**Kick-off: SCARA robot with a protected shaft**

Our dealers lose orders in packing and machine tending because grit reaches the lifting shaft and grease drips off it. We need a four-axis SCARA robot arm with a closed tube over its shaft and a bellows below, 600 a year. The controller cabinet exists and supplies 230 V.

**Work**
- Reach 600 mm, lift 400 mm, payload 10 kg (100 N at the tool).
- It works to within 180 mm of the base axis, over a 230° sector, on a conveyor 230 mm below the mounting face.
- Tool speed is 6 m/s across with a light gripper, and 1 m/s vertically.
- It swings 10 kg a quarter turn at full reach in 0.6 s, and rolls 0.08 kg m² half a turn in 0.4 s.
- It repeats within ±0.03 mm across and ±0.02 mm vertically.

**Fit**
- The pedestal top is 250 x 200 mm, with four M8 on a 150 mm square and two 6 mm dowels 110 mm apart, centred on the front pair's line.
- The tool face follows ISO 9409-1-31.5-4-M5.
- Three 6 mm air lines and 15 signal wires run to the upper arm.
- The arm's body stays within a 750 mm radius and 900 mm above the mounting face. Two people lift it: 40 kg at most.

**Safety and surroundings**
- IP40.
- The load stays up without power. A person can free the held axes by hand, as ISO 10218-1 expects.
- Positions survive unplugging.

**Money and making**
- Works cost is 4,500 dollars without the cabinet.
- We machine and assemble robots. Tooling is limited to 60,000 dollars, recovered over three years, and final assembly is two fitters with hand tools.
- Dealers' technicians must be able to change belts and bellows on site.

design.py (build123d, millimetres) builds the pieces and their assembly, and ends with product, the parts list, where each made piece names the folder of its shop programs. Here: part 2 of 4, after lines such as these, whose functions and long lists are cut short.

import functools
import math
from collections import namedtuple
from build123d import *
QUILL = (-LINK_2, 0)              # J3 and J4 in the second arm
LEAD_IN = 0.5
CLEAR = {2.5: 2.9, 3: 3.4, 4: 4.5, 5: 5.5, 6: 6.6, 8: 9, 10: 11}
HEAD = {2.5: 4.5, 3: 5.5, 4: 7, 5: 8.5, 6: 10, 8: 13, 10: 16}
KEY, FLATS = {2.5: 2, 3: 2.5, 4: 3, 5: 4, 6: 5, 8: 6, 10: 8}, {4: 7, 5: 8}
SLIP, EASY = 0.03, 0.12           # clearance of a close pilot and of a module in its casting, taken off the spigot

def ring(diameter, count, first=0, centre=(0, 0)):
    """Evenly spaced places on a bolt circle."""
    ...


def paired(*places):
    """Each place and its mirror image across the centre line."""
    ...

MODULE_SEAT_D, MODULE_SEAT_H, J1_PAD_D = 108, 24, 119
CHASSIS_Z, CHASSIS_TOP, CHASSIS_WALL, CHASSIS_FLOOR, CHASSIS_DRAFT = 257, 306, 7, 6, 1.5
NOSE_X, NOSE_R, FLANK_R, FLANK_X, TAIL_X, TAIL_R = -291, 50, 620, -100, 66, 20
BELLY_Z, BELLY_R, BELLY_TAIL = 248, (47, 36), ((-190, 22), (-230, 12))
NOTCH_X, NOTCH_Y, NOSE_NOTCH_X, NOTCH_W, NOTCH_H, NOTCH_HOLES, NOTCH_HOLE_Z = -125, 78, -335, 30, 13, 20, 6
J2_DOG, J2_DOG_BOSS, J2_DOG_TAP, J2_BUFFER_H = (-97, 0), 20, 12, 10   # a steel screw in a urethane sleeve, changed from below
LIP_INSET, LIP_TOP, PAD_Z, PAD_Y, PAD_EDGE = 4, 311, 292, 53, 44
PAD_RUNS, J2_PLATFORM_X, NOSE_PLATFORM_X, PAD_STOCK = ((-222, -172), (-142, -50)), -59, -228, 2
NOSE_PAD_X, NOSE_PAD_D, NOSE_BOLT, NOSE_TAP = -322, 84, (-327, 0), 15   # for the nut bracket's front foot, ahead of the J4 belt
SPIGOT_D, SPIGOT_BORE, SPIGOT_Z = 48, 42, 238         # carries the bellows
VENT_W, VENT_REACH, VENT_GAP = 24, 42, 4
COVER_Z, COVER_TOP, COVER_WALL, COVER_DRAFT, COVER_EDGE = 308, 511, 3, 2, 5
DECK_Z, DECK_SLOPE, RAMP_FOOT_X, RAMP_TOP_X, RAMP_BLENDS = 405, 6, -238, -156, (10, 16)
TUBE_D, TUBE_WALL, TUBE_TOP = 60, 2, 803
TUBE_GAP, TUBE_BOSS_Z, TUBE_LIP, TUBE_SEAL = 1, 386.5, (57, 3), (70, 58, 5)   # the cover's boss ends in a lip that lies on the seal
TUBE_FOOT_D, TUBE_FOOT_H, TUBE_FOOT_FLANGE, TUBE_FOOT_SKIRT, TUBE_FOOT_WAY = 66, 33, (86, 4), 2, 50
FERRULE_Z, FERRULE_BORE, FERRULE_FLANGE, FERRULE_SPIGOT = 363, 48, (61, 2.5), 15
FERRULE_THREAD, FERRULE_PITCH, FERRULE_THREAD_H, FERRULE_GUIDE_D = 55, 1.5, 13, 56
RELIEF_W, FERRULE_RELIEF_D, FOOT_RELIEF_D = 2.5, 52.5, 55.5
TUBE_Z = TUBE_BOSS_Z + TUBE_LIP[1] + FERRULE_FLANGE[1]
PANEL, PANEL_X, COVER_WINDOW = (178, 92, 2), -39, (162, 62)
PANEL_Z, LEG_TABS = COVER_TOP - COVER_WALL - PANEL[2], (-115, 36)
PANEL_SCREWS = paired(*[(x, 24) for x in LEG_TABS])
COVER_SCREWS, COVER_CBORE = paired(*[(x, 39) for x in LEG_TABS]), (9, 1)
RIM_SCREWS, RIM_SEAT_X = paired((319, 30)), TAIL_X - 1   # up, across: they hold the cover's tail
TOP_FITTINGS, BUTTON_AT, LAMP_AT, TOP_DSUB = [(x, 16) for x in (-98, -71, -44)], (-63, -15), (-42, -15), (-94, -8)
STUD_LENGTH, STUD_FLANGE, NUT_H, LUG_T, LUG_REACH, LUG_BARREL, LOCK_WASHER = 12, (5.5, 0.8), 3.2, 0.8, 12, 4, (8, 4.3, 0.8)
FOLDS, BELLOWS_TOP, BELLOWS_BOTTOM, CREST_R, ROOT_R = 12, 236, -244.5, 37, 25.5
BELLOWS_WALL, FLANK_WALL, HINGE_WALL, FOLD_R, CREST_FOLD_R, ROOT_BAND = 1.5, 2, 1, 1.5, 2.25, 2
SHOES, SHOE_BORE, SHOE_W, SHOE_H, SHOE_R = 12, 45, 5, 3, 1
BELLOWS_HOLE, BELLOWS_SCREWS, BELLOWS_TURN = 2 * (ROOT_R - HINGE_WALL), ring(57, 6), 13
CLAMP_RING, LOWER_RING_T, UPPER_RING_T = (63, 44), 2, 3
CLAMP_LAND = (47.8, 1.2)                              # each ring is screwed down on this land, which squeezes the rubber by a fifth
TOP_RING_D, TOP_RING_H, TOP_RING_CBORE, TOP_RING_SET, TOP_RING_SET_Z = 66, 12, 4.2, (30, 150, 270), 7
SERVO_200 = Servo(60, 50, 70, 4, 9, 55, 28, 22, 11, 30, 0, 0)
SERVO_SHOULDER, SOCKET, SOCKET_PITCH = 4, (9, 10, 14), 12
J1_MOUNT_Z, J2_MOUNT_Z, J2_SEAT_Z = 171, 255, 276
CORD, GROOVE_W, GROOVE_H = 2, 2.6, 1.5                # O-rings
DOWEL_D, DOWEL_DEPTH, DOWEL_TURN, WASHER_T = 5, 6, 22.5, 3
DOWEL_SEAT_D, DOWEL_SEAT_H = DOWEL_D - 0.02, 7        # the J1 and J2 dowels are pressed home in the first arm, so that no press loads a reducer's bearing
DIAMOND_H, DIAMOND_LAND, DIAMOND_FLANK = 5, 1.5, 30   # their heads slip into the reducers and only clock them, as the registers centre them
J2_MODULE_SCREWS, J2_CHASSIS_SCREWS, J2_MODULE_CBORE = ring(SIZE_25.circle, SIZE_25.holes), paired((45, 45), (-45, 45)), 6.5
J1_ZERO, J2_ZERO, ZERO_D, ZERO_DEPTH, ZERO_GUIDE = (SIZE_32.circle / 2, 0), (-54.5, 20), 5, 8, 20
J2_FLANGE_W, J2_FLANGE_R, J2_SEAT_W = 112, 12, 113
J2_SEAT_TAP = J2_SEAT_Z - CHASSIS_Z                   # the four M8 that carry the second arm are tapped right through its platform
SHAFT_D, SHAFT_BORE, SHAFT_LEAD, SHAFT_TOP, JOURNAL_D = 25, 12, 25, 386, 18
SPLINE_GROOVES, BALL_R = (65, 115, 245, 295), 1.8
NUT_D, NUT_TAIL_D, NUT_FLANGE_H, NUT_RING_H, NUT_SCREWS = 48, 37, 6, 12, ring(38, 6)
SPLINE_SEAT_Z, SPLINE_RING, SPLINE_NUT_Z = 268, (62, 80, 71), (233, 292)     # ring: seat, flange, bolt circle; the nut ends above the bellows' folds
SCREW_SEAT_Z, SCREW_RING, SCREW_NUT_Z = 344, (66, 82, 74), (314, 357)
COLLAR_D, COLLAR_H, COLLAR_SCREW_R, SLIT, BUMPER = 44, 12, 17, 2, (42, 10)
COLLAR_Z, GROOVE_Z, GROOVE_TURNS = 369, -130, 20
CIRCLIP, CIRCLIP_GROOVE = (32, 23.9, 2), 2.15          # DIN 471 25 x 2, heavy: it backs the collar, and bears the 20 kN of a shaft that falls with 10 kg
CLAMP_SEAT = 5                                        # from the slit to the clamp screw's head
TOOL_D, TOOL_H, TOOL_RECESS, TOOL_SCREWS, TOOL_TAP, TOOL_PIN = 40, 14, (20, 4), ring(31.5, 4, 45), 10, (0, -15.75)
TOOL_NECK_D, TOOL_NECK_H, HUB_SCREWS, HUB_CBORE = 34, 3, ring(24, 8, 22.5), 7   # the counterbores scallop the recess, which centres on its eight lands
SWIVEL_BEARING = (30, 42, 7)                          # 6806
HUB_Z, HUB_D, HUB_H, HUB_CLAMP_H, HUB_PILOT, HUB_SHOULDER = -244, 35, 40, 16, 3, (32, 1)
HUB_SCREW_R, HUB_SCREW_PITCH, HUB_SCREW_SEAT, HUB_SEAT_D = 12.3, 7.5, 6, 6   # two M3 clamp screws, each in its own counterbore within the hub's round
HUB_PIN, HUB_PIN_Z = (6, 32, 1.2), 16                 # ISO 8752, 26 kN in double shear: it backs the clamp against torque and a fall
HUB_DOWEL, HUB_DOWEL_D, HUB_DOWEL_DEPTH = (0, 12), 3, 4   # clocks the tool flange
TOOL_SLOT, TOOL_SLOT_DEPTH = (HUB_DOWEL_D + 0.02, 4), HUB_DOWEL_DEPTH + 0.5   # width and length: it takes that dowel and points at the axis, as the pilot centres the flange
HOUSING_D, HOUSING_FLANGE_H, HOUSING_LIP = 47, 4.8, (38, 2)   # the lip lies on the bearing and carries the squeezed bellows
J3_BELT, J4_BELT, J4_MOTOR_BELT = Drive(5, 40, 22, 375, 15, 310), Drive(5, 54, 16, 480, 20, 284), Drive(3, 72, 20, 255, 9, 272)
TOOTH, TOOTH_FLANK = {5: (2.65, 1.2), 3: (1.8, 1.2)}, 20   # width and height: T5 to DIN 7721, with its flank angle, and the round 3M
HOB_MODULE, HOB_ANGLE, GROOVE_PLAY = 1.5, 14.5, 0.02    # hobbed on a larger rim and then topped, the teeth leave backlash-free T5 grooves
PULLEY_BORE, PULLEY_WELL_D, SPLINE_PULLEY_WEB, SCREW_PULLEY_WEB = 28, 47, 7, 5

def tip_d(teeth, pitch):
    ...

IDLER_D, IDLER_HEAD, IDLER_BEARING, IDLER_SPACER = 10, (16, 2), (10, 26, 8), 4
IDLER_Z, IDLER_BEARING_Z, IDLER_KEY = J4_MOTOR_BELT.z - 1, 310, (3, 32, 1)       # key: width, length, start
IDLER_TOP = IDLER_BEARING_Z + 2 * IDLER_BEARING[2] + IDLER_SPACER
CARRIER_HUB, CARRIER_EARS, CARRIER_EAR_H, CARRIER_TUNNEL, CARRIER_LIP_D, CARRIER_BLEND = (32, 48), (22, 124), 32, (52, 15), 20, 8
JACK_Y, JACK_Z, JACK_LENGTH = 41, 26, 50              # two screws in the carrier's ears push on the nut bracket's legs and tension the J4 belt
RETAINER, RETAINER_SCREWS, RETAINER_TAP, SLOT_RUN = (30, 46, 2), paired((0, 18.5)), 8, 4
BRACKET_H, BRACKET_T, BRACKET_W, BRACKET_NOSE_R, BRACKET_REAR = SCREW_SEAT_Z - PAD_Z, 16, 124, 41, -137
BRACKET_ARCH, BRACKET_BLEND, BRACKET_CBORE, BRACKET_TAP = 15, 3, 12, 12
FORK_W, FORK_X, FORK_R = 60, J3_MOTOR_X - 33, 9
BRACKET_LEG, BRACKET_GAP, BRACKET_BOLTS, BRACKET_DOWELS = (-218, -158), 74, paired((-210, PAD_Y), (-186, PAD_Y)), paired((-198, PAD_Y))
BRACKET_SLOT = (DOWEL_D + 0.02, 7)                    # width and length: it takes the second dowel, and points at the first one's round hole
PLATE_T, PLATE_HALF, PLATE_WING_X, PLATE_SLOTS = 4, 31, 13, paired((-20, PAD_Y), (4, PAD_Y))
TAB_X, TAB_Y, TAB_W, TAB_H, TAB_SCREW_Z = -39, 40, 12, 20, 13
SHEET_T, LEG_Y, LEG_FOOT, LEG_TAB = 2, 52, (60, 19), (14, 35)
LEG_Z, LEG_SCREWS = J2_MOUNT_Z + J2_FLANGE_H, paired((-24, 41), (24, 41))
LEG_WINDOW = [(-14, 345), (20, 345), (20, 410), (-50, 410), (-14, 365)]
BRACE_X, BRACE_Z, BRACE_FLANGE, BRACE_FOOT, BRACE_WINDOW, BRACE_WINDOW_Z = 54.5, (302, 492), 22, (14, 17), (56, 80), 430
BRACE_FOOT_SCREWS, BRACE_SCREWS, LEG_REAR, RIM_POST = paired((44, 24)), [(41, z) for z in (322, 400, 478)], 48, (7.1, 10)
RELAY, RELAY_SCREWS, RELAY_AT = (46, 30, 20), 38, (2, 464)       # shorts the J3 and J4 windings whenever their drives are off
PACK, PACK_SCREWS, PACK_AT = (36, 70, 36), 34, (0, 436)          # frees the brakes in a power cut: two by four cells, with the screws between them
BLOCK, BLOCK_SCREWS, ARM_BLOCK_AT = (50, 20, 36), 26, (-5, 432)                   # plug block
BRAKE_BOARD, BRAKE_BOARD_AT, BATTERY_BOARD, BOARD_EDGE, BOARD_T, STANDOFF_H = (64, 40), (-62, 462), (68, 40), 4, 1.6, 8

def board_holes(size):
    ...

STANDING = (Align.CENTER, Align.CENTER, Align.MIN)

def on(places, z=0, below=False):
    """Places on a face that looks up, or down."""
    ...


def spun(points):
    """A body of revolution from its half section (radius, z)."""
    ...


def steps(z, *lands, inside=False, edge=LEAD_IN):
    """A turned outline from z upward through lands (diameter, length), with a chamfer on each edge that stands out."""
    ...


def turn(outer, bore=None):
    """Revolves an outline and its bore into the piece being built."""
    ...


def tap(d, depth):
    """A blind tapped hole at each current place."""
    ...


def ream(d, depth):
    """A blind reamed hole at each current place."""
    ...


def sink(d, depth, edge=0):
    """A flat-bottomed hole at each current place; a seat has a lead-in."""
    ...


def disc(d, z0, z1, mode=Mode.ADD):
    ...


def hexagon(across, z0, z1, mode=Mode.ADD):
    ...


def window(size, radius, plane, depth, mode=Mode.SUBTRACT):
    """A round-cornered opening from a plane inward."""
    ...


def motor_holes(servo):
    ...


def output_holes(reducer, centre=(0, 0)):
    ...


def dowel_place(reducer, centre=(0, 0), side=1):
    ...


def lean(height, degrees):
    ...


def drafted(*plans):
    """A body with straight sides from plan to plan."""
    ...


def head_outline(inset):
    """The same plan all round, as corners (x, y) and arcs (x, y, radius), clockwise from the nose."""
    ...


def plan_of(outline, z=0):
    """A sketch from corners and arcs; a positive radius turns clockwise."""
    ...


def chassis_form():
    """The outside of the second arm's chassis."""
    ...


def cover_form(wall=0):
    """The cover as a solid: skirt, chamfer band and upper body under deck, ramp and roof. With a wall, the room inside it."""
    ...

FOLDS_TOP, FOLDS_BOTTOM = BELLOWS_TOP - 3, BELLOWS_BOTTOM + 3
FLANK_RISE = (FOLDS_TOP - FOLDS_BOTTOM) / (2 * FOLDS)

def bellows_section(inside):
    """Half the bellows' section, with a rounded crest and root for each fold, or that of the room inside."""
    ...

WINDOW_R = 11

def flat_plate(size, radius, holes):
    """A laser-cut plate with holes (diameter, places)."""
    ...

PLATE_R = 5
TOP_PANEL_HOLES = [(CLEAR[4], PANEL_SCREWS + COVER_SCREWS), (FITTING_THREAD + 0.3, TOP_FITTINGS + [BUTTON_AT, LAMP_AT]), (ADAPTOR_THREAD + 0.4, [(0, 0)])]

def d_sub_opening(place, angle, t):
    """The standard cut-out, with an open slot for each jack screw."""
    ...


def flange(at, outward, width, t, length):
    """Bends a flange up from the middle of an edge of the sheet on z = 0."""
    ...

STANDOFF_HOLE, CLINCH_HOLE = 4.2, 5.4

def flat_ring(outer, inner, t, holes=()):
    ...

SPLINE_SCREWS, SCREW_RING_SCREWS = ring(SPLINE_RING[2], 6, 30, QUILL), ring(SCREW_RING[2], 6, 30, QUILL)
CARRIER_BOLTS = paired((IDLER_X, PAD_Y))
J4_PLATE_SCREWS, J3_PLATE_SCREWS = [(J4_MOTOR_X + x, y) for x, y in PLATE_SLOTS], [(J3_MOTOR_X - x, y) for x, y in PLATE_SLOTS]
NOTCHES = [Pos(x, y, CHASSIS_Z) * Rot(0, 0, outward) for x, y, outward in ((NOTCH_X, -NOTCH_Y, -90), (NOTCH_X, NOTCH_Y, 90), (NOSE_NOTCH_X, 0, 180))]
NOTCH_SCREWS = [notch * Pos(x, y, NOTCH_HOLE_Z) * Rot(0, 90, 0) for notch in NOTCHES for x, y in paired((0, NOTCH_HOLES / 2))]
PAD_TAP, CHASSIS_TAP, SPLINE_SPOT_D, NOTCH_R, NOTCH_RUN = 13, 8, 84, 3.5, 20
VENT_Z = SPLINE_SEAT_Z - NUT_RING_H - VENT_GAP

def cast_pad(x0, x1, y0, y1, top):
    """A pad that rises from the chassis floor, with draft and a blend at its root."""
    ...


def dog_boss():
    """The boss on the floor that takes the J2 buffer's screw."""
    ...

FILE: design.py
def chassis_room():
    """The hollow of the chassis as cast, round its pads."""
    floor, top = CHASSIS_Z + CHASSIS_FLOOR, LIP_TOP + 4
    inset = lambda z: CHASSIS_WALL + lean(LIP_TOP - z, CHASSIS_DRAFT)
    with BuildPart() as room:
        add(drafted(plan_of(head_outline(inset(floor)), floor), plan_of(head_outline(inset(top)), top)))
        fillet(room.edges().group_by(Axis.Z)[0], 4)
        add(cast_pad(J2_PLATFORM_X, 100, -100, 100, J2_SEAT_Z + PAD_STOCK), mode=Mode.SUBTRACT)
        add(cast_pad(-400, NOSE_PLATFORM_X, -100, 100, SPLINE_SEAT_Z + PAD_STOCK), mode=Mode.SUBTRACT)
        add(cast_pad(-400, NOSE_PAD_X, -100, 100, PAD_Z + PAD_STOCK), mode=Mode.SUBTRACT)
        add(dog_boss(), mode=Mode.SUBTRACT)
        for side in (1, -1):
            for run in PAD_RUNS:
                add(cast_pad(*run, side * PAD_EDGE, side * 100, PAD_Z + PAD_STOCK), mode=Mode.SUBTRACT)
    return room.part


PAD_FACE = (192, 126)
PAD_FACE_X = PAD_RUNS[0][0] - 4 + PAD_FACE[0] / 2


def make_chassis():
    with BuildPart() as chassis:
        add(chassis_form())
        extrude(plan_of(head_outline(LIP_INSET), CHASSIS_TOP), LIP_TOP - CHASSIS_TOP, dir=(0, 0, 1))
        with Locations((*QUILL, 0)):
            turn(steps(SPIGOT_Z, (SPIGOT_D - SLIP, BELLY_Z - SPIGOT_Z + 2)))
        add(chassis_room(), mode=Mode.SUBTRACT)
        # J2 module
        window((J2_SEAT_W, J2_SEAT_W), J2_FLANGE_R, Plane.XY.offset(J2_SEAT_Z), J2_SEAT_Z - LIP_TOP)
        with on([(0, 0)], J2_SEAT_Z):
            sink(MODULE_SEAT_D, J2_SEAT_Z - BELLY_Z, LEAD_IN)
        with on(J2_CHASSIS_SCREWS, J2_SEAT_Z):
            sink(8, J2_SEAT_TAP)
        # spline nut
        with on([QUILL], SPLINE_SEAT_Z + PAD_STOCK):
            sink(SPLINE_SPOT_D, PAD_STOCK)
            sink(SPIGOT_BORE, SPLINE_SEAT_Z + PAD_STOCK - SPIGOT_Z)
        with on([QUILL], SPLINE_SEAT_Z):
            sink(SPLINE_RING[0], SPLINE_SEAT_Z - VENT_Z, LEAD_IN)
        with on(SPLINE_SCREWS, SPLINE_SEAT_Z):
            tap(4, CHASSIS_TAP)
        # the bellows' air
        with BuildSketch(Plane.XY.offset(VENT_Z)):
            with Locations((QUILL[0] + VENT_REACH / 2, 0)):
                SlotCenterToCenter(VENT_REACH, VENT_W)
        extrude(amount=SPLINE_SEAT_Z + PAD_STOCK - VENT_Z, mode=Mode.SUBTRACT)
        # J2 buffer
        with on([J2_DOG], CHASSIS_Z, below=True):
            sink(10, J2_DOG_TAP)
        # pads for bracket, idler and J4 motor
        window(PAD_FACE, WINDOW_R, Plane((PAD_FACE_X, 0, PAD_Z)), PAD_Z - LIP_TOP)
        for d, places in ((6, BRACKET_BOLTS + CARRIER_BOLTS), (5, J4_PLATE_SCREWS)):
            with on(places, PAD_Z):
                tap(d, PAD_TAP)
        with on(BRACKET_DOWELS, PAD_Z):
            ream(DOWEL_D, DOWEL_DEPTH)
        with on([(NOSE_X, 0)], PAD_Z + PAD_STOCK):
            sink(NOSE_PAD_D, PAD_STOCK)
        with on([NOSE_BOLT], PAD_Z):
            tap(5, NOSE_TAP)
        # seats for the gauges, and the zero pin's hole
        for notch in NOTCHES:
            window((NOTCH_RUN, NOTCH_W), NOTCH_R, Plane(notch * Pos(NOTCH_RUN / 2, 0, NOTCH_H)), NOTCH_H)
        with Locations(*NOTCH_SCREWS):
            tap(4, CHASSIS_TAP)
        with on([J2_ZERO], CHASSIS_Z, below=True):
            ream(ZERO_D, ZERO_DEPTH)
    return chassis.part


def bracket_outline():
    """The nut bracket from above, clockwise from the nose."""
    half, fork, corner = BRACKET_W / 2, FORK_W / 2, (BRACKET_LEG[0], BRACKET_W / 2)
    turn_to = math.atan2(half, corner[0] - NOSE_X) + math.acos(BRACKET_NOSE_R / math.hypot(corner[0] - NOSE_X, half))
    a, tip = (NOSE_X + BRACKET_NOSE_R * math.cos(turn_to), BRACKET_NOSE_R * math.sin(turn_to)), (NOSE_X - BRACKET_NOSE_R, 0)
    return [tip, (*a, BRACKET_NOSE_R), corner, (BRACKET_REAR, half), (BRACKET_REAR, fork), (FORK_X + FORK_R, fork), (FORK_X, fork - FORK_R, -FORK_R),
            (FORK_X, FORK_R - fork), (FORK_X + FORK_R, -fork, -FORK_R), (BRACKET_REAR, -fork), (BRACKET_REAR, -half), (corner[0], -half), (a[0], -a[1]), (*tip, BRACKET_NOSE_R)]


BRACKET_UNDER, CHANNEL_RUN = BRACKET_H - BRACKET_T, BRACKET_LEG[1] - QUILL[0]


def bracket_hollow():
    """What is milled from under the bracket: the arch over the J4 pulley, the channel for the J3 pulley and both belts, and the room behind the legs."""
    with BuildPart() as channel:
        with BuildSketch():
            with Locations((QUILL[0] + CHANNEL_RUN / 2, 0)):
                SlotCenterToCenter(CHANNEL_RUN, BRACKET_GAP)
        extrude(amount=BRACKET_UNDER)
        fillet(channel.edges().group_by(Axis.Z)[-1], BRACKET_BLEND)
    with BuildPart() as hollow:
        with BuildSketch(Plane.XZ) as side:
            for x0, x1, height in ((NOSE_PAD_X, BRACKET_LEG[0], BRACKET_ARCH), (BRACKET_LEG[1], 0, BRACKET_UNDER)):
                with Locations((x0, 0)):
                    Rectangle(x1 - x0, height, align=Align.MIN)
            fillet(side.vertices().group_by(Axis.Y)[1], BRACKET_BLEND)
        extrude(amount=BRACKET_W, both=True)
        add(channel.part)
    return hollow.part


def make_nut_bracket():
    with BuildPart() as bracket:
        extrude(plan_of(bracket_outline()), BRACKET_H, dir=(0, 0, 1))
        add(bracket_hollow(), mode=Mode.SUBTRACT)
        with on([QUILL], BRACKET_H):
            sink(SCREW_RING[0], BRACKET_T, LEAD_IN)
        with on(BRACKET_BOLTS, BRACKET_H):
            CounterBoreHole(CLEAR[6] / 2, HEAD[6] / 2 + 0.5, BRACKET_CBORE, BRACKET_H)
        with on([NOSE_BOLT], BRACKET_H):
            sink(CLEAR[5], BRACKET_H)
        with on(J3_PLATE_SCREWS[:2], BRACKET_H):
            sink(5, BRACKET_T)
        for d, places in ((4, SCREW_RING_SCREWS), (5, J3_PLATE_SCREWS[2:])):
            with on(places, BRACKET_H):
                tap(d, BRACKET_TAP)
        with on(BRACKET_DOWELS[:1], below=True):
            ream(DOWEL_D, DOWEL_DEPTH + 1)
        with BuildSketch():
            with Locations(BRACKET_DOWELS[1]):
                SlotOverall(*BRACKET_SLOT[::-1], rotation=90)
        extrude(amount=DOWEL_DEPTH + 1, mode=Mode.SUBTRACT)
    return bracket.part


CARRIER_H, CARRIER_BORE_H = IDLER_TOP - PAD_Z, IDLER_TOP - IDLER_BEARING_Z
CARRIER_JACKS = [Pos(x, y, JACK_Z) * Rot(0, 90, 0) for x, y in paired((CARRIER_EARS[0] / 2, JACK_Y))]


def carrier_plan():
    """The hub tapers into an ear on each side."""
    (hub_x, hub_y), (ear_x, ear_y) = ((w / 2, h / 2) for w, h in (CARRIER_HUB, CARRIER_EARS))
    side = [(ear_x, ear_y), (ear_x, hub_y + hub_x - ear_x), (hub_x, hub_y)]
    side += [(x, -y) for x, y in side[::-1]]
    with BuildSketch() as plan:
        Polygon(*side[::-1], *[(-x, y) for x, y in side], align=None)
        fillet([v for v in plan.vertices() if hub_y + 1 < abs(v.Y) < ear_y - 1], CARRIER_BLEND)
    return plan.sketch


def make_idler_carrier():
    with BuildPart() as carrier:
        extrude(carrier_plan(), CARRIER_EAR_H)
        Box(*CARRIER_HUB, CARRIER_H, align=STANDING)
        Box(2 * CARRIER_HUB[0], *CARRIER_TUNNEL, align=STANDING, mode=Mode.SUBTRACT)
        with on([(0, 0)], CARRIER_H):
            sink(IDLER_BEARING[1], CARRIER_BORE_H, LEAD_IN)
            sink(CARRIER_LIP_D, CARRIER_H)
        with on(RETAINER_SCREWS, CARRIER_H):
            tap(3, RETAINER_TAP)
        with BuildSketch():
            with Locations(*paired((0, PAD_Y))):
                SlotCenterToCenter(SLOT_RUN, CLEAR[6])
        extrude(amount=CARRIER_H, mode=Mode.SUBTRACT)
        with Locations(*CARRIER_JACKS):
            sink(5, CARRIER_EARS[0])
    return carrier.part


RETAINER_HOLES = [(CLEAR[3], RETAINER_SCREWS), (CARRIER_LIP_D, [(0, 0)])]


def make_bearing_retainer():
    with BuildPart() as plate:
        extrude(flat_plate(RETAINER, PLATE_R, RETAINER_HOLES), RETAINER[2])
    return plate.part


IDLER_LENGTH, IDLER_TAP = IDLER_TOP - IDLER_Z - 0.5, 13
KEYSEAT, KEYSEAT_SIZE = 1.8, (IDLER_KEY[1], IDLER_KEY[0] - 0.02)   # DIN 6885 tight seat, 3 P9
IDLER_OUTER = steps(-IDLER_HEAD[1], IDLER_HEAD, (IDLER_D, IDLER_LENGTH))
INNER_SPACER, OUTER_SPACER = (14, IDLER_D + 0.2), (IDLER_BEARING[1] - 0.2, 21)


def key_plane(depth):
    return Plane((IDLER_D / 2 - depth, 0, IDLER_KEY[2] + IDLER_KEY[1] / 2), x_dir=(0, 0, 1), z_dir=(1, 0, 0))


def make_idler_shaft():
    with BuildPart() as shaft:
        turn(IDLER_OUTER)
        with on([(0, 0)], IDLER_LENGTH):
            tap(5, IDLER_TAP)
        with BuildSketch(key_plane(KEYSEAT)):
            SlotOverall(*KEYSEAT_SIZE)
        extrude(amount=IDLER_KEY[0], mode=Mode.SUBTRACT)
    return shaft.part


def spacer_lines(size):
    return steps(0, (size[0], IDLER_SPACER), edge=0.3), steps(0, (size[1], IDLER_SPACER), inside=True, edge=0.3)


def make_inner_spacer():
    with BuildPart() as spacer:
        turn(*spacer_lines(INNER_SPACER))
    return spacer.part


def make_outer_spacer():
    with BuildPart() as spacer:
        turn(*spacer_lines(OUTER_SPACER))
    return spacer.part


def groove_spread(teeth, at):
    """The angle by which an involute flank at this radius lies off its place on the hob's rolling circle."""
    angle, involute = math.radians(HOB_ANGLE), lambda a: math.tan(a) - a
    return involute(math.acos(HOB_MODULE * teeth / 2 * math.cos(angle) / at)) - involute(angle)


def groove_gap(teeth, pitch):
    """Half a groove, as an angle on the rolling circle, whose flanks just take the tip of the belt's tooth."""
    width, height = TOOTH[pitch]
    at = tip_d(teeth, pitch) / 2 - height
    return (width - 2 * lean(height, TOOTH_FLANK) + GROOVE_PLAY) / (2 * at) - groove_spread(teeth, at)


def hob_shift(teeth, pitch):
    """How far the hob stays out, in modules, to leave that groove."""
    return (math.pi / 2 - teeth * groove_gap(teeth, pitch)) / (2 * math.tan(math.radians(HOB_ANGLE)))


def hobbed_flank(teeth, pitch):
    """A groove's flank as (radius, angle from its middle)."""
    tip, root = tip_d(teeth, pitch) / 2, HOB_MODULE * (teeth / 2 - 1.25 + hob_shift(teeth, pitch))
    return [(at, groove_gap(teeth, pitch) + groove_spread(teeth, at)) for at in (root, tip - TOOTH[pitch][1] / 2, tip + 0.1)]


def cut_grooves(teeth, flank, z, width):
    with BuildSketch(Plane.XY.offset(z), mode=Mode.PRIVATE) as grooves:
        with PolarLocations(0, teeth):
            Polygon(*[(at * math.cos(a), -at * math.sin(a)) for at, a in flank], *[(at * math.cos(a), at * math.sin(a)) for at, a in flank[::-1]], align=None)
    extrude(grooves.sketch, width, mode=Mode.SUBTRACT)


def nut_pulley_lines(drive, seat, web, rim):
    """A pulley that sits on a nut: its seat below, then its web, and a well for the screw heads if there is width left."""
    width = drive.width + 2
    well = [(PULLEY_WELL_D, width - seat - web)] if seat + web < width else []
    return steps(0, (rim, width), edge=0.2), steps(0, (NUT_D, seat), (PULLEY_BORE, web), *well, inside=True)


def nut_pulley(drive, seat, web):
    with BuildPart() as pulley:
        turn(*nut_pulley_lines(drive, seat, web, tip_d(drive.large, drive.pitch)))
        cut_grooves(drive.large, hobbed_flank(drive.large, drive.pitch), 0, drive.width + 2)
        with on(NUT_SCREWS):
            Hole(CLEAR[4] / 2)
    return pulley.part


SPLINE_PULLEY_SEAT, SCREW_PULLEY_SEAT = SPLINE_NUT_Z[1] - J4_BELT.z + 1, J3_BELT.z + J3_BELT.width + 1 - SCREW_NUT_Z[0]
IDLER_PULLEY_W, KEYWAY_TO = J4_MOTOR_BELT.width + 2, IDLER_D / 2 + 1.4


def make_spline_pulley():
    return nut_pulley(J4_BELT, SPLINE_PULLEY_SEAT, SPLINE_PULLEY_WEB)


def make_screw_pulley():
    return nut_pulley(J3_BELT, SCREW_PULLEY_SEAT, SCREW_PULLEY_WEB)


TAB_ROOT = TAB_X + 2 * PLATE_T
PLATE_FRONT = TAB_ROOT + 1
PLATE_SIDE = [(PLATE_FRONT, TAB_Y - TAB_W / 2), (TAB_ROOT, TAB_Y - TAB_W / 2), (TAB_ROOT, TAB_Y + TAB_W / 2), (PLATE_FRONT, TAB_Y + TAB_W / 2),
              (PLATE_FRONT, BRACKET_W / 2), (PLATE_WING_X, BRACKET_W / 2), (PLATE_WING_X, PLATE_HALF), (PLATE_HALF, PLATE_HALF)]


def make_motor_plate():
    with BuildPart() as plate:
        with BuildSketch():
            Polygon(*[(x, -y) for x, y in PLATE_SIDE], *PLATE_SIDE[::-1], align=None)
            Circle(SERVO_200.pilot / 2 + 0.15, mode=Mode.SUBTRACT)
            with Locations(*motor_holes(SERVO_200)):
                Circle(SERVO_200.screw / 2, mode=Mode.SUBTRACT)
            with Locations(*PLATE_SLOTS):
                SlotCenterToCenter(SLOT_RUN, CLEAR[5], mode=Mode.SUBTRACT)
        extrude(amount=PLATE_T)
        for place in paired((TAB_ROOT, TAB_Y)):
            flange(place, (-1, 0), TAB_W, PLATE_T, TAB_H)
        with Locations(*[Pos(x, y, TAB_SCREW_Z) * Rot(0, -90, 0) for x, y in paired((TAB_X, TAB_Y))]):
            sink(4, PLATE_T)
    return plate.part


# A panel leg lies in its upright: x along the arm, y upward, z toward the arm's middle. The near leg is its mirror image.
LEG_LOW, LEG_HIGH = LEG_Z + 2 * SHEET_T, PANEL_Z - 2 * SHEET_T
LEG_OUTLINE = [(-LEG_FOOT[0] / 2, LEG_LOW), (LEG_FOOT[0] / 2, LEG_LOW), (LEG_FOOT[0] / 2, LEG_LOW + 8), (LEG_REAR, BRACE_Z[0]), (LEG_REAR, BRACE_Z[1]),
               (LEG_TABS[1] + LEG_TAB[0] / 2, BRACE_Z[1]), (LEG_TABS[1] + LEG_TAB[0] / 2, LEG_HIGH),
               (LEG_TABS[1] - LEG_TAB[0] / 2, LEG_HIGH), (LEG_TABS[1] - LEG_TAB[0] / 2, LEG_HIGH - 10),
               (LEG_TABS[0] + LEG_TAB[0] / 2, LEG_HIGH - 10), (LEG_TABS[0] + LEG_TAB[0] / 2, LEG_HIGH), (LEG_TABS[0] - LEG_TAB[0] / 2, LEG_HIGH),
               (LEG_TABS[0] - LEG_TAB[0] / 2, 465), (-LEG_FOOT[0] / 2, 360)]
LEG_BLOCK_SCREWS = ring(BLOCK_SCREWS, 2, 0, ARM_BLOCK_AT)
LEG_STANDOFFS = [(BRAKE_BOARD_AT[0] + x, BRAKE_BOARD_AT[1] + y) for x, y in board_holes(BRAKE_BOARD)]
LEG_RELAY_SCREWS, LEG_PACK_SCREWS = ring(RELAY_SCREWS, 2, 0, RELAY_AT), ring(PACK_SCREWS, 2, 90, PACK_AT)
FAR_LEG_HOLES = [(CLEAR[4], BRACE_SCREWS + LEG_BLOCK_SCREWS), (CLEAR[3], LEG_RELAY_SCREWS)]
NEAR_LEG_HOLES = [(CLEAR[4], BRACE_SCREWS + LEG_PACK_SCREWS), (STANDOFF_HOLE, LEG_STANDOFFS)]


def panel_leg(holes):
    with BuildPart() as leg:
        with BuildSketch():
            Polygon(*LEG_OUTLINE, align=None)
            Polygon(*LEG_WINDOW, align=None, mode=Mode.SUBTRACT)
            for d, places in holes:
                with Locations(*places):
                    Circle(d / 2, mode=Mode.SUBTRACT)
        extrude(amount=SHEET_T)
        flange((0, LEG_LOW), (0, -1), LEG_FOOT[0], SHEET_T, LEG_FOOT[1])
        for x in LEG_TABS:
            flange((x, LEG_HIGH), (0, 1), LEG_TAB[0], SHEET_T, LEG_TAB[1])
        with Locations(*[Pos(x, LEG_Z, LEG_Y - y) * Rot(90, 0, 0) for x, y in LEG_SCREWS[::2]]):
            sink(CLEAR[4], SHEET_T)
        with Locations(*[Pos(x, PANEL_Z, LEG_Y - y) * Rot(-90, 0, 0) for x, y in (PANEL_SCREWS + COVER_SCREWS)[::2]]):
            sink(CLINCH_HOLE, SHEET_T)
    return leg.part


def make_far_panel_leg():
    return panel_leg(FAR_LEG_HOLES)


def make_near_panel_leg():
    with BuildPart() as leg:
        add(mirror(panel_leg(NEAR_LEG_HOLES), Plane.YZ, mode=Mode.PRIVATE))
    return leg.part


# The brace lies in its web: x across the arm, y upward, z ahead.
BRACE_HALF, BRACE_FOOT_Y, RIM_POSTS = LEG_Y - 3 * SHEET_T, BRACE_FOOT_SCREWS[0][1], [p[::-1] for p in RIM_SCREWS]
BRACE_SIDE = [(BRACE_FOOT_Y + side * BRACE_FOOT[0] / 2, LEG_LOW + up) for side, up in ((-1, 6), (-1, 0), (1, 0), (1, 6))] + [(BRACE_HALF, z) for z in BRACE_Z]

def make_panel_brace():
    with BuildPart() as brace:
        with BuildSketch():
            Polygon(*BRACE_SIDE, *[(-x, y) for x, y in BRACE_SIDE[::-1]], align=None)
            with Locations((0, BRACE_WINDOW_Z)):
                RectangleRounded(*BRACE_WINDOW, WINDOW_R, mode=Mode.SUBTRACT)
            with Locations(*RIM_POSTS):
                Circle(RIM_POST[0] / 2, mode=Mode.SUBTRACT)
        extrude(amount=SHEET_T)
        for side in (1, -1):
            flange((side * BRACE_HALF, sum(BRACE_Z) / 2), (side, 0), BRACE_Z[1] - BRACE_Z[0], SHEET_T, BRACE_FLANGE)
            flange((side * BRACE_FOOT_Y, LEG_LOW), (0, -1), BRACE_FOOT[0], SHEET_T, BRACE_FOOT[1])
            with Locations(*[Pos(side * (LEG_Y - SHEET_T), z, BRACE_X - x) * Rot(0, side * 90, 0) for x, z in BRACE_SCREWS]):
                sink(CLINCH_HOLE, SHEET_T)
        with Locations(*[Pos(y, LEG_Z, BRACE_X - x) * Rot(90, 0, 0) for x, y in BRACE_FOOT_SCREWS]):
            sink(CLEAR[4], SHEET_T)
    return brace.part


def make_top_panel():
    with BuildPart() as panel:
        window(PANEL[:2], PLATE_R, Plane((PANEL_X, 0, PANEL[2])), PANEL[2], Mode.ADD)
        for d, places in TOP_PANEL_HOLES:
            with on(places):
                Hole(d / 2)
        d_sub_opening(TOP_DSUB, 0, PANEL[2])
    return panel.part


def tube_socket():
    """The boss that hangs under the cover's deck."""
    r = TUBE_D / 2 + TUBE_GAP + COVER_WALL - 0.3
    return Pos(*QUILL) * spun([(0, TUBE_BOSS_Z), (r, TUBE_BOSS_Z), (r + 0.6, DECK_Z + 10), (0, DECK_Z + 10)])


def cover_openings():
    """What the cavity's steel leaves open: the tube's way, the window over the panel, the screw holes."""
    r, lip_r, lip_z, low = TUBE_D / 2 + TUBE_GAP, TUBE_LIP[0] / 2, TUBE_BOSS_Z + TUBE_LIP[1], COVER_TOP - COVER_WALL
    with BuildPart() as openings:
        with Locations(QUILL):
            add(spun([(0, TUBE_BOSS_Z), (lip_r, TUBE_BOSS_Z), (lip_r, lip_z), (r, lip_z), (r + lean(30, 0.55), lip_z + 30), (0, lip_z + 30)]))
        window(COVER_WINDOW, 8, Plane((PANEL_X, 0, low)), -2 * COVER_WALL, Mode.ADD)
        with on(COVER_SCREWS, low):
            Cylinder(CLEAR[4] / 2, 2 * COVER_WALL, align=STANDING)
        with on(COVER_SCREWS, COVER_TOP - COVER_CBORE[1]):
            Cylinder(COVER_CBORE[0] / 2, COVER_WALL, align=STANDING)
    return openings.part


RIM_SEATS = [Pos(RIM_SEAT_X, y, z) * Rot(0, 90, 0) for z, y in RIM_SCREWS]


def rim_pin(length):
    """The side core that leaves a rim screw's hole and its square seat."""
    return spun([(0, -2 * COVER_WALL), (CLEAR[4] / 2, -2 * COVER_WALL), (CLEAR[4] / 2, 0), (COVER_CBORE[0] / 2, 0), (COVER_CBORE[0] / 2, length), (0, length)])


@functools.cache
def cover_room():
    with BuildPart() as room:
        add(cover_form(COVER_WALL))
        add(tube_socket(), mode=Mode.SUBTRACT)
    return room.part


def make_cover():
    outside, inside = (form.faces().sort_by(Axis.Z) for form in (cover_form(), cover_room()))
    rim = Face(outside[0].outer_wire(), [inside[0].outer_wire()])
    with BuildPart() as cover:
        add(Solid(Shell([rim, *outside[1:], *inside[1:]])).fix())
        add(cover_openings(), mode=Mode.SUBTRACT)
        with Locations(*RIM_SEATS):
            add(rim_pin(COVER_WALL), mode=Mode.SUBTRACT)
    return cover.part


TUBE_CAP_H, TUBE_CAP_SPIGOT = 2, 8
TUBE_LENGTH = TUBE_TOP - TUBE_CAP_H - TUBE_Z
TUBE_CAP_OUTER = steps(-TUBE_CAP_SPIGOT, (TUBE_D - 2 * TUBE_WALL - 0.15, TUBE_CAP_SPIGOT), (TUBE_D, TUBE_CAP_H))
TUBE_CAP_OUTER[3:5] = [(TUBE_D / 2, 0)]
TUBE_CAP_HOLLOW = TUBE_D - 10
TUBE_FOOT_Z, TUBE_FOOT_SCREWS = SCREW_SEAT_Z + NUT_FLANGE_H, ring(SCREW_RING[2], 6, 30)
TUBE_FOOT_OUTER = steps(-TUBE_FOOT_SKIRT, (TUBE_FOOT_FLANGE[0], TUBE_FOOT_SKIRT + TUBE_FOOT_FLANGE[1]), (TUBE_FOOT_D, TUBE_FOOT_H - TUBE_FOOT_FLANGE[1]), edge=0.3)
FOOT_SHOULDER, FERRULE_NECK_H = FERRULE_Z - TUBE_FOOT_Z, TUBE_Z - FERRULE_FLANGE[1] - FERRULE_Z
FERRULE_OUTER = steps(0, (FERRULE_THREAD, FERRULE_THREAD_H + RELIEF_W), (FERRULE_GUIDE_D - SLIP, FERRULE_NECK_H - FERRULE_THREAD_H - RELIEF_W), FERRULE_FLANGE,
                      (TUBE_D - 2 * TUBE_WALL - 0.15, FERRULE_SPIGOT))
FERRULE_WAY = steps(0, (FERRULE_BORE, TUBE_Z + FERRULE_SPIGOT - FERRULE_Z), inside=True)


def tube_foot_bore(thread_d):
    """From below: the nut bearing's flange, the bumper's way, the ferrule's thread and its guide."""
    return steps(-TUBE_FOOT_SKIRT, (SCREW_RING[1] + EASY, TUBE_FOOT_SKIRT), (TUBE_FOOT_WAY, FOOT_SHOULDER), (thread_d, FERRULE_THREAD_H),
                 (FERRULE_GUIDE_D, TUBE_FOOT_H - FOOT_SHOULDER - FERRULE_THREAD_H), inside=True, edge=0.3)


def make_tube_ferrule():
    with BuildPart() as ferrule:
        turn(FERRULE_OUTER, FERRULE_WAY)
        with Locations((0, 0, FERRULE_THREAD_H)):
            add(flat_ring(FERRULE_GUIDE_D, FERRULE_RELIEF_D, RELIEF_W), mode=Mode.SUBTRACT)
    return ferrule.part


def make_tube_foot():
    with BuildPart() as foot:
        turn(TUBE_FOOT_OUTER, tube_foot_bore(FERRULE_THREAD))
        disc(FOOT_RELIEF_D, FOOT_SHOULDER, FOOT_SHOULDER + RELIEF_W, Mode.SUBTRACT)
        with on(TUBE_FOOT_SCREWS, TUBE_FOOT_FLANGE[1]):
            sink(CLEAR[4], TUBE_FOOT_FLANGE[1])
    return foot.part


def make_shaft_tube():
    return flat_ring(TUBE_D, TUBE_D - 2 * TUBE_WALL, TUBE_LENGTH)


def make_tube_cap():
    with BuildPart() as part:
        turn(TUBE_CAP_OUTER)
        with on([(0, 0)], -TUBE_CAP_SPIGOT, below=True):
            sink(TUBE_CAP_HOLLOW, TUBE_CAP_SPIGOT)
    return part.part


# ---------------------------------------------------------------- shaft end and bellows

def slit_clamp(screw_r, z, slit_from, slit_to):
    """A slit toward +x, and an M4 screw across it from +y."""
    with Locations((0, 0, slit_from)):
        Box(COLLAR_D, SLIT, slit_to - slit_from, align=(Align.MIN, Align.CENTER, Align.MIN), mode=Mode.SUBTRACT)
    with Locations(Pos(screw_r, COLLAR_D / 2, z) * Rot(-90, 0, 0)):
        sink(HEAD[4] + 1, COLLAR_D / 2 - CLAMP_SEAT)
        Box(COLLAR_D, HEAD[4] + 1, COLLAR_D / 2 - CLAMP_SEAT, align=(Align.MIN, Align.CENTER, Align.MAX), mode=Mode.SUBTRACT)
        sink(CLEAR[4], COLLAR_D / 2)
        sink(4, COLLAR_D)


COLLAR_OUTER, COLLAR_BORE = steps(0, (COLLAR_D, COLLAR_H)), steps(0, (SHAFT_D + 0.02, COLLAR_H), inside=True)


def make_stop_collar():
    with BuildPart() as collar:
        turn(COLLAR_OUTER, COLLAR_BORE)
        slit_clamp(COLLAR_SCREW_R, COLLAR_H / 2, 0, COLLAR_H)
    return collar.part


HUB_SEAT_H, HUB_CLAMP_Z, HUB_TAP = HUB_PILOT + SWIVEL_BEARING[2], HUB_H - HUB_CLAMP_H, 7
HUB_OUTER = steps(0, (SWIVEL_BEARING[0], HUB_SEAT_H), HUB_SHOULDER, (HUB_D, HUB_H - HUB_SEAT_H - HUB_SHOULDER[1]), edge=0.3)
HUB_BORE, HUB_SCREW_Z = steps(0, (JOURNAL_D + 0.02, HUB_H), inside=True), HUB_CLAMP_Z + HUB_CLAMP_H / 2
HUB_CLAMP_SCREWS = [Pos(HUB_SCREW_R, HUB_SCREW_SEAT, HUB_SCREW_Z + side * HUB_SCREW_PITCH / 2) * Rot(-90, 0, 0) for side in (-1, 1)]
HUB_PIN_AT = Pos(0, 0, HUB_PIN_Z) * Rot(-90, 0, 0)


def make_swivel_hub():
    with BuildPart() as hub:
        turn(HUB_OUTER, HUB_BORE)
        with Locations((0, 0, HUB_CLAMP_Z - SLIT)):
            Box(HUB_D, HUB_D, SLIT, align=(Align.MIN, Align.CENTER, Align.MIN), mode=Mode.SUBTRACT)
        with Locations((0, 0, HUB_CLAMP_Z)):
            Box(HUB_D, SLIT, HUB_CLAMP_H, align=(Align.MIN, Align.CENTER, Align.MIN), mode=Mode.SUBTRACT)
        with Locations(*HUB_CLAMP_SCREWS):
            Cylinder(HUB_SEAT_D / 2, HUB_D, align=STANDING, mode=Mode.SUBTRACT)
            sink(CLEAR[3], HUB_SCREW_SEAT)
            sink(3, HUB_D)
        with on([HUB_DOWEL], below=True):
            ream(HUB_DOWEL_D, HUB_DOWEL_DEPTH)
        with Locations(HUB_PIN_AT):
            Hole(HUB_PIN[0] / 2)
        with on(HUB_SCREWS, below=True):
            tap(2.5, HUB_TAP)
    return hub.part


TOOL_FLANGE_H = TOOL_H + TOOL_NECK_H
TOOL_OUTER = steps(0, (TOOL_D - 0.02, TOOL_H), (TOOL_NECK_D, TOOL_NECK_H))


def tool_bore(recess_d):
    return steps(0, (recess_d, TOOL_RECESS[1]), (SHAFT_BORE, TOOL_FLANGE_H - TOOL_RECESS[1] - HUB_PILOT), (SWIVEL_BEARING[0] + SLIP, HUB_PILOT), inside=True, edge=0.3)


def make_tool_flange():
    with BuildPart() as part:
        turn(TOOL_OUTER, tool_bore(TOOL_RECESS[0]))
        with on(TOOL_SCREWS, below=True):
            tap(5, TOOL_TAP)
        with on([TOOL_PIN], below=True):
            ream(DOWEL_D, DOWEL_DEPTH)
        with on(HUB_SCREWS, below=True):
            CounterBoreHole(CLEAR[2.5] / 2, HEAD[2.5] / 2 + 0.25, HUB_CBORE, TOOL_FLANGE_H)
        with BuildSketch(Plane.XY.offset(TOOL_FLANGE_H - HUB_PILOT)):
            with Locations(HUB_DOWEL):
                SlotOverall(*TOOL_SLOT[::-1], rotation=90)
        extrude(amount=-TOOL_SLOT_DEPTH, mode=Mode.SUBTRACT)
    return part.part


HOUSING_SEAT_H = HUB_Z + HUB_SEAT_H - BELLOWS_BOTTOM
HOUSING_OUTER = steps(0, CLAMP_LAND, (CLAMP_RING[0], HOUSING_FLANGE_H), (HOUSING_D, HOUSING_SEAT_H + HOUSING_LIP[1] - CLAMP_LAND[1] - HOUSING_FLANGE_H))
HOUSING_BORE = steps(0, (SWIVEL_BEARING[1] - 0.02, HOUSING_SEAT_H), HOUSING_LIP, inside=True)
TOP_RING_OUTER = steps(-CLAMP_LAND[1], CLAMP_LAND, (TOP_RING_D, TOP_RING_H))
TOP_RING_SEAT = BELLY_Z - SPIGOT_Z + 0.5
TOP_RING_BORE = steps(-CLAMP_LAND[1], (CLAMP_RING[1], CLAMP_LAND[1] + TOP_RING_H - TOP_RING_SEAT), (SPIGOT_D, TOP_RING_SEAT), inside=True, edge=0.3)


def make_swivel_housing():
    with BuildPart() as housing:
        turn(HOUSING_OUTER, HOUSING_BORE)
        with on(BELLOWS_SCREWS):
            Hole(3 / 2)
    return housing.part


def radial(angles, r, z):
    """Places round a rim, each looking outward."""
    return [Rot(0, 0, a) * Pos(r, 0, z) * Rot(0, 90, 0) for a in angles]


def make_bellows_mount():
    with BuildPart() as mount:
        turn(TOP_RING_OUTER, TOP_RING_BORE)
        with on(BELLOWS_SCREWS, TOP_RING_H):
            CounterBoreHole(CLEAR[3] / 2, HEAD[3] / 2 + 0.25, TOP_RING_CBORE, TOP_RING_H)
        with Locations(*radial(TOP_RING_SET, TOP_RING_D / 2, TOP_RING_SET_Z)):
            sink(4, (TOP_RING_D - SPIGOT_D) / 2 + 1)
    return mount.part


def make_upper_clamp_ring():
    return flat_ring(*CLAMP_RING, UPPER_RING_T, [(3, BELLOWS_SCREWS)])


def make_lower_clamp_ring():
    return flat_ring(*CLAMP_RING, LOWER_RING_T, [(CLEAR[3], BELLOWS_SCREWS)])


def bellows_form(inside):
    """The bellows as a solid, or the room inside it, between its shoes."""
    with BuildPart() as form:
        revolve(bellows_section(inside), Axis.Z)
        if inside:
            disc(BELLOWS_HOLE, BELLOWS_BOTTOM, BELLOWS_TOP)
            with BuildSketch(Plane.XZ, mode=Mode.PRIVATE) as shoes:
                with Locations(*[(BELLOWS_HOLE / 2, FOLDS_TOP - k * FLANK_RISE) for k in range(1, 2 * FOLDS, 2)]):
                    RectangleRounded(BELLOWS_HOLE - SHOE_BORE, SHOE_H, SHOE_R)
            row = extrude(shoes.sketch, SHOE_W / 2, both=True, mode=Mode.PRIVATE)
            with PolarLocations(0, SHOES):
                add(row, mode=Mode.SUBTRACT)
    return form.part


def make_bellows():
    with BuildPart() as bellows:
        add(bellows_form(False))
        add(bellows_form(True), mode=Mode.SUBTRACT)
        for z in (BELLOWS_TOP, BELLOWS_BOTTOM + BELLOWS_WALL):
            with on(BELLOWS_SCREWS, z):
                sink(CLEAR[3], BELLOWS_WALL)
    return bellows.part


# ---------------------------------------------------------------- bought parts

PLAY = 0.06                                           # on the diameter, where a bought unit runs in itself
STRETCH = 0.5                                         # on the diameter, where rubber grips its seat


def make_screw(d, length):
    """ISO 4762"""
    with BuildPart() as screw:
        add(spun([(0, -length), (0.39 * d, -length), (d / 2, 0.11 * d - length), (d / 2, 0), (HEAD[d] / 2, 0), (HEAD[d] / 2, 0.9 * d), (HEAD[d] / 2 - 0.1 * d, d), (0, d)]))
        hexagon(KEY[d], 0.45 * d, d, Mode.SUBTRACT)
    return screw.part


def make_washer_screw(d, length, washer):
    """ISO 10644: a socket head screw with a captive washer (diameter, thickness)."""
    with BuildPart() as screw:
        with Locations((0, 0, washer[1])):
            add(make_screw(d, length))
        disc(washer[0], 0, washer[1])
    return screw.part


def make_button_screw(d, length):
    """ISO 7380"""
    r, h = 0.95 * d, 0.55 * d
    with BuildPart() as screw:
        add(spun([(0, -length), (0.39 * d, -length), (d / 2, 0.11 * d - length), (d / 2, 0), (r, 0), (r, 0.15 * h), (0.8 * r, 0.6 * h), (0.42 * r, h), (0, h)]))
        hexagon(KEY[d] - 0.5, 0.4 * h, h, Mode.SUBTRACT)
    return screw.part


def make_set_screw(d, length):
    """ISO 4026"""
    with BuildPart() as screw:
        add(spun([(0, -length), (0.39 * d, -length), (d / 2, 0.11 * d - length), (d / 2, 0), (0, 0)]))
        hexagon(d / 2, -d / 2, 0, Mode.SUBTRACT)
    return screw.part


def make_hex_screw(d, length):
    """ISO 4017"""
    with BuildPart() as screw:
        add(spun([(0, -length), (0.39 * d, -length), (d / 2, 0.11 * d - length), (d / 2, 0), (0, 0)]))
        hexagon(FLATS[d], 0, 0.7 * d)
    return screw.part


def make_dowel(d, depth):
    """ISO 2338"""
    with BuildPart() as pin:
        turn(steps(0, (d, 2 * depth), edge=d / 10))
    return pin.part


def make_diamond_pin():
    """A round shank under a head that is relieved toward +x and -x."""
    r, land = DOWEL_D / 2, DIAMOND_LAND / 2
    side = [(land, -r), (land + lean(r, DIAMOND_FLANK), 0), (land, r)]
    with BuildPart() as pin:
        turn(steps(0, (DOWEL_D, DOWEL_SEAT_H), (DOWEL_D - SLIP, DIAMOND_H)))
        with BuildSketch(Plane.XY.offset(DOWEL_SEAT_H)):
            Circle(DOWEL_D)
            Polygon(*side, *[(-x, -y) for x, y in side], align=None, mode=Mode.SUBTRACT)
        extrude(amount=DIAMOND_H, mode=Mode.SUBTRACT)
    return pin.part


def make_spring_pin():
    """ISO 8752, as fitted"""
    d, length, wall = HUB_PIN
    with BuildPart() as pin:
        turn(steps(-length / 2, (d, length)), [(d / 2 - wall, -length / 2), (d / 2 - wall, length / 2)])
        Box(0.5, d, length, align=(Align.CENTER, Align.MAX, Align.CENTER), mode=Mode.SUBTRACT)
    return pin.part


def make_circlip():
    """DIN 471"""
    outside, inside, t = CIRCLIP
    with BuildPart() as clip:
        with BuildSketch():
            with Locations((-1, 0)):
                Circle(outside / 2 - 1)
            with Locations(*paired((inside / 2 + 2.5, 4))):
                Circle(3.2)
                Circle(1, mode=Mode.SUBTRACT)
            Circle(inside / 2, mode=Mode.SUBTRACT)
            Rectangle(outside, 2, align=(Align.MIN, Align.CENTER), mode=Mode.SUBTRACT)
        extrude(amount=t)
    return clip.part


def make_nut(d, across, height):
    with BuildPart() as nut:
        hexagon(across, 0, height)
        Hole(d / 2)
    return nut.part


def make_clinch_nut(d):
    body, shank = {3: (6.3, STANDOFF_HOLE), 4: (7.9, CLINCH_HOLE)}[d]
    with BuildPart() as nut:
        disc(body, 0, d / 2)
        disc(shank, -0.9, 0)
        Hole(d / 2)
    return nut.part


def make_earth_stud():
    """ISO 13918 PT: welded on by its flange."""
    with BuildPart() as stud:
        add(spun([(0, 0), (2, 0), (2, STUD_LENGTH - 0.45), (1.55, STUD_LENGTH), (0, STUD_LENGTH)]))
        disc(STUD_FLANGE[0], 0, STUD_FLANGE[1])
    return stud.part


def make_earth_lug():
    """DIN 46234; its barrel lies toward +x."""
    with BuildPart() as lug:
        disc(LOCK_WASHER[0], 0, LUG_T)
        Box(LUG_REACH, LUG_BARREL - 1, LUG_T, align=(Align.MIN, Align.CENTER, Align.MIN))
        with Locations((LUG_REACH - 2.5, 0, LUG_BARREL / 2 + 0.2)):
            Cylinder(LUG_BARREL / 2, 5, rotation=(0, 90, 0))
        Hole(LOCK_WASHER[1] / 2)
    return lug.part


def make_jack_screw():
    """Holds a D-sub socket, and takes its plug's screw."""
    with BuildPart() as post:
        hexagon(4.75, 0, 4)
        disc(3, -7, 0)
        disc(3, 0.8, 4, Mode.SUBTRACT)
    return post.part


def make_o_ring(bore):
    with BuildPart() as seal:
        Torus((bore + CORD) / 2, CORD / 2)
    return seal.part


def race(d, z0, z1, rib, grow=0.0, mode=Mode.ADD):
    disc(d + grow, z0, z1, mode)
    disc(d + rib + grow, (2 * z0 + z1) / 3 - grow / 2, (z0 + 2 * z1) / 3 + grow / 2, mode)


def make_bearing_ring(size, outer):
    bore, outside, width = size
    split_d = bore + 0.32 * (outside - bore)
    with BuildPart() as part:
        if outer:
            turn(steps(0, (outside, width), edge=0.3))
            race(split_d, 0, width, 2, PLAY, Mode.SUBTRACT)
        else:
            race(split_d, 0, width, 2)
            Hole(bore / 2)
    return part.part


def motor_section(servo, z0, z1, size):
    """A length of the motor's body, relieved at the corners for its screws."""
    with BuildSketch(Plane.XY.offset(z0), mode=Mode.PRIVATE) as section:
        Rectangle(size, size)
        Circle(servo.circle / 2 + 1, mode=Mode.INTERSECT)
        with Locations(*motor_holes(servo)):
            Circle(HEAD[servo.screw] / 2 + 2, mode=Mode.SUBTRACT)
    extrude(section.sketch, z1 - z0)


def socket_at(servo, kind):
    """The middle of the power (0), brake (1) or encoder (2) socket, on the motor's +x side."""
    end = (servo.stator, servo.stator + servo.brake, servo.stator + servo.brake + servo.encoder)[kind]
    return (servo.frame / 2 + SOCKET[0] / 2, SOCKET_PITCH * (kind - 1), SOCKET[2] / 2 + 3 - end)


def motor_socket(servo, kind):
    x, y, z = socket_at(servo, kind)
    with Locations((x - 1.5, y, z)):
        Box(SOCKET[0] + 3, *SOCKET[1:])
    with Locations((x + SOCKET[0] / 2, y, z)):
        Box(2, 3, 8)


def rotor_body(servo, grow, mode):
    disc(servo.shaft + 5 + grow, 8 - servo.stator - grow / 2, SERVO_SHOULDER, mode)
    disc(0.5 * servo.frame + 15 * grow, 12 - servo.stator - 15 * grow, -14 + 15 * grow, mode)
    disc(servo.shaft + 9 + grow, -9 - grow / 2, -3 + grow / 2, mode)
    disc(8 + grow, -servo.stator - servo.brake - servo.encoder / 2 - 15 * grow, 0, mode)
    if servo.brake:
        disc(40 + 15 * grow, -servo.stator - 12 - 3 * grow, -servo.stator - 8 + 3 * grow, mode)


def make_stator(servo):
    with BuildPart() as stator:
        with BuildSketch():
            Rectangle(servo.frame, servo.frame)
            Circle(servo.circle / 2 + 1.5 * servo.screw, mode=Mode.INTERSECT)
            with Locations(*motor_holes(servo)):
                Circle(CLEAR[servo.screw] / 2, mode=Mode.SUBTRACT)
        extrude(amount=-servo.flange)
        turn(steps(-2, (servo.pilot - SLIP, 5)))
        motor_section(servo, -servo.stator, -servo.flange, servo.frame)
        motor_socket(servo, 0)
        rotor_body(servo, PLAY, Mode.SUBTRACT)
    return stator.part


def make_brake(servo):
    with BuildPart() as brake:
        motor_section(servo, -servo.stator - servo.brake, -servo.stator, servo.frame - 1)
        motor_socket(servo, 1)
        rotor_body(servo, PLAY, Mode.SUBTRACT)
    return brake.part


def make_encoder(servo):
    top = -servo.stator - servo.brake
    with BuildPart() as encoder:
        motor_section(servo, top - servo.encoder, top, servo.frame - 3)
        motor_socket(servo, 2)
        rotor_body(servo, PLAY, Mode.SUBTRACT)
    return encoder.part


def shaft_key(servo, z0, z1, grow=0.0, mode=Mode.ADD):
    with Locations((0, 0, z0)):
        Box(servo.shaft / 2 + 0.4 * servo.key + 3 * grow, servo.key + grow, z1 - z0, align=(Align.MIN, Align.CENTER, Align.MIN), mode=mode)


SHAFT_FLAT = 0.5


def make_rotor(servo):
    with BuildPart() as rotor:
        rotor_body(servo, 0, Mode.ADD)
        turn(steps(0, (servo.shaft, servo.reach)))
        if servo.key:
            shaft_key(servo, SERVO_SHOULDER + 4, servo.reach - 2)
            with on([(0, 0)], servo.reach):
                tap(servo.end_screw, 3.5 * servo.end_screw + 1)
        else:
            with Locations((servo.shaft / 2 - SHAFT_FLAT, 0, SERVO_SHOULDER + 2)):
                Box(servo.shaft, servo.shaft, servo.reach, align=(Align.MIN, Align.CENTER, Align.MIN), mode=Mode.SUBTRACT)
    return rotor.part


def cup_floor(reducer):
    return reducer.height - reducer.out_tap - 6


def make_circular_spline(reducer, holes):
    """The reducer's case, with the outer race of its crossed roller bearing."""
    with BuildPart() as case:
        turn(steps(-reducer.pilot_h, (reducer.pilot - SLIP, reducer.pilot_h), (reducer.flange, reducer.flange_h), (reducer.body, reducer.height - 2 - reducer.flange_h)))
        Hole((reducer.cup + PLAY) / 2)
        race(reducer.output, cup_floor(reducer), reducer.height, 6, PLAY, Mode.SUBTRACT)
        disc(reducer.output + PLAY, cup_floor(reducer) - 1, cup_floor(reducer), Mode.SUBTRACT)
        for d, places in holes:
            with on(places, reducer.flange_h):
                sink(d, reducer.flange_h)
    return case.part


def output_seal(reducer):
    """The bore of the O-ring inside the output's bolt circle."""
    return reducer.out_circle - reducer.out_screw - 11


def make_flexspline(reducer):
    """The cup, with the output flange and the bearing's inner race."""
    with BuildPart() as cup:
        disc(reducer.cup, 2 - reducer.pilot_h, cup_floor(reducer))
        race(reducer.output - SLIP, cup_floor(reducer), reducer.height, 6)
        disc(reducer.cup - 2, -reducer.pilot_h, cup_floor(reducer), Mode.SUBTRACT)
        with BuildSketch(Plane.XY.offset(reducer.height)):
            Circle(output_seal(reducer) / 2 + GROOVE_W)
            Circle(output_seal(reducer) / 2, mode=Mode.SUBTRACT)
        extrude(amount=-GROOVE_H, mode=Mode.SUBTRACT)
        with on(output_holes(reducer), reducer.height):
            sink(reducer.out_screw, reducer.out_tap + 2)
        with on(dowel_place(reducer), reducer.height):
            sink(DOWEL_D, DOWEL_DEPTH)
    return cup.part


def generator_top(reducer, servo):
    return reducer.motor_z + servo.reach + 0.5


def make_wave_generator(reducer, servo):
    low, top = reducer.motor_z + SERVO_SHOULDER, generator_top(reducer, servo)
    with BuildPart() as generator:
        disc(servo.shaft + 14, low, top)
        with BuildSketch(Plane.XY.offset(2 - reducer.pilot_h)):
            Ellipse(reducer.cup / 2 - 1 - PLAY, reducer.cup / 2 - 2)
        extrude(amount=min(top, 3) + reducer.pilot_h - 2)
        Hole(servo.shaft / 2 + 0.01)
        shaft_key(servo, low, top, 0.04, Mode.SUBTRACT)
    return generator.part


def spline_balls(z0, z1, radius, mode):
    with on([ring(SHAFT_D + 1, 1, a)[0] for a in SPLINE_GROOVES], z0):
        Cylinder(radius, z1 - z0, align=STANDING, mode=mode)


def make_spline_shaft():
    """Hollow, with four straight ball grooves and one helical groove; z = 0 is its lower end."""
    length, start = SHAFT_TOP - HUB_Z, GROOVE_Z - HUB_Z
    helix = Edge.make_helix(SHAFT_LEAD, SHAFT_LEAD, SHAFT_D / 2 + 0.7)
    groove = Solid.sweep(Face(Wire.make_circle(BALL_R + 0.2, Plane(helix @ 0, z_dir=helix % 0))), helix, is_frenet=True)
    with BuildPart() as shaft:
        turn(steps(0, (JOURNAL_D, HUB_H), (SHAFT_D, length - HUB_H)), steps(0, (SHAFT_BORE, length), inside=True))
        with Locations(HUB_PIN_AT):
            Hole(HUB_PIN[0] / 2, JOURNAL_D)
        with Locations((0, 0, COLLAR_Z + COLLAR_H - HUB_Z)):
            add(flat_ring(SHAFT_D + 1, CIRCLIP[1], CIRCLIP_GROOVE), mode=Mode.SUBTRACT)
        for k in range(GROOVE_TURNS):
            add(Pos(0, 0, start + k * SHAFT_LEAD) * Rot(0, 0, 10) * groove, mode=Mode.SUBTRACT, clean=False)
        spline_balls(HUB_H - 1, length + 1, BALL_R, Mode.SUBTRACT)
    return shaft.part


def make_nut_ring(size):
    """The flanged outer ring of a nut's support bearing; z = 0 is its seat."""
    seat, outside, circle = size
    with BuildPart() as part:
        turn(steps(-NUT_RING_H, (seat - SLIP, NUT_RING_H), (outside, NUT_FLANGE_H)))
        race(NUT_D, -NUT_RING_H, NUT_FLANGE_H, 6, PLAY, Mode.SUBTRACT)
        with on(ring(circle, 6, 30), NUT_FLANGE_H):
            sink(CLEAR[4], NUT_FLANGE_H)
    return part.part


NUT_TAP = 11


def make_spline_nut():
    low, top = (z - SPLINE_SEAT_Z for z in SPLINE_NUT_Z)
    with BuildPart() as nut:
        turn(steps(low, (NUT_TAIL_D, -NUT_RING_H - low), (NUT_D - SLIP, top + NUT_RING_H)), steps(low, (SHAFT_D + PLAY, top - low), inside=True))
        add(Pos(0, 0, (NUT_FLANGE_H - 2 * NUT_RING_H) / 3) * flat_ring(NUT_D + 6, NUT_D - 2, (NUT_RING_H + NUT_FLANGE_H) / 3))
        spline_balls(low + 6, top - 6, BALL_R - PLAY / 2, Mode.ADD)
        with on(NUT_SCREWS, top):
            sink(4, NUT_TAP + 1)
    return nut.part


def make_screw_nut():
    low, top = (z - SCREW_SEAT_Z for z in SCREW_NUT_Z)
    with BuildPart() as nut:
        turn(steps(low, (NUT_D - SLIP, top - low)), steps(low, (SHAFT_D + PLAY, top - low), inside=True))
        add(Pos(0, 0, (NUT_FLANGE_H - 2 * NUT_RING_H) / 3) * flat_ring(NUT_D + 6, NUT_D - 2, (NUT_RING_H + NUT_FLANGE_H) / 3))
        with on(NUT_SCREWS, low, below=True):
            sink(4, NUT_TAP + 1)
    return nut.part


PULLEY_HUB_D, PULLEY_SET_Z = 22, 9                    # from the motor's face to the set screws
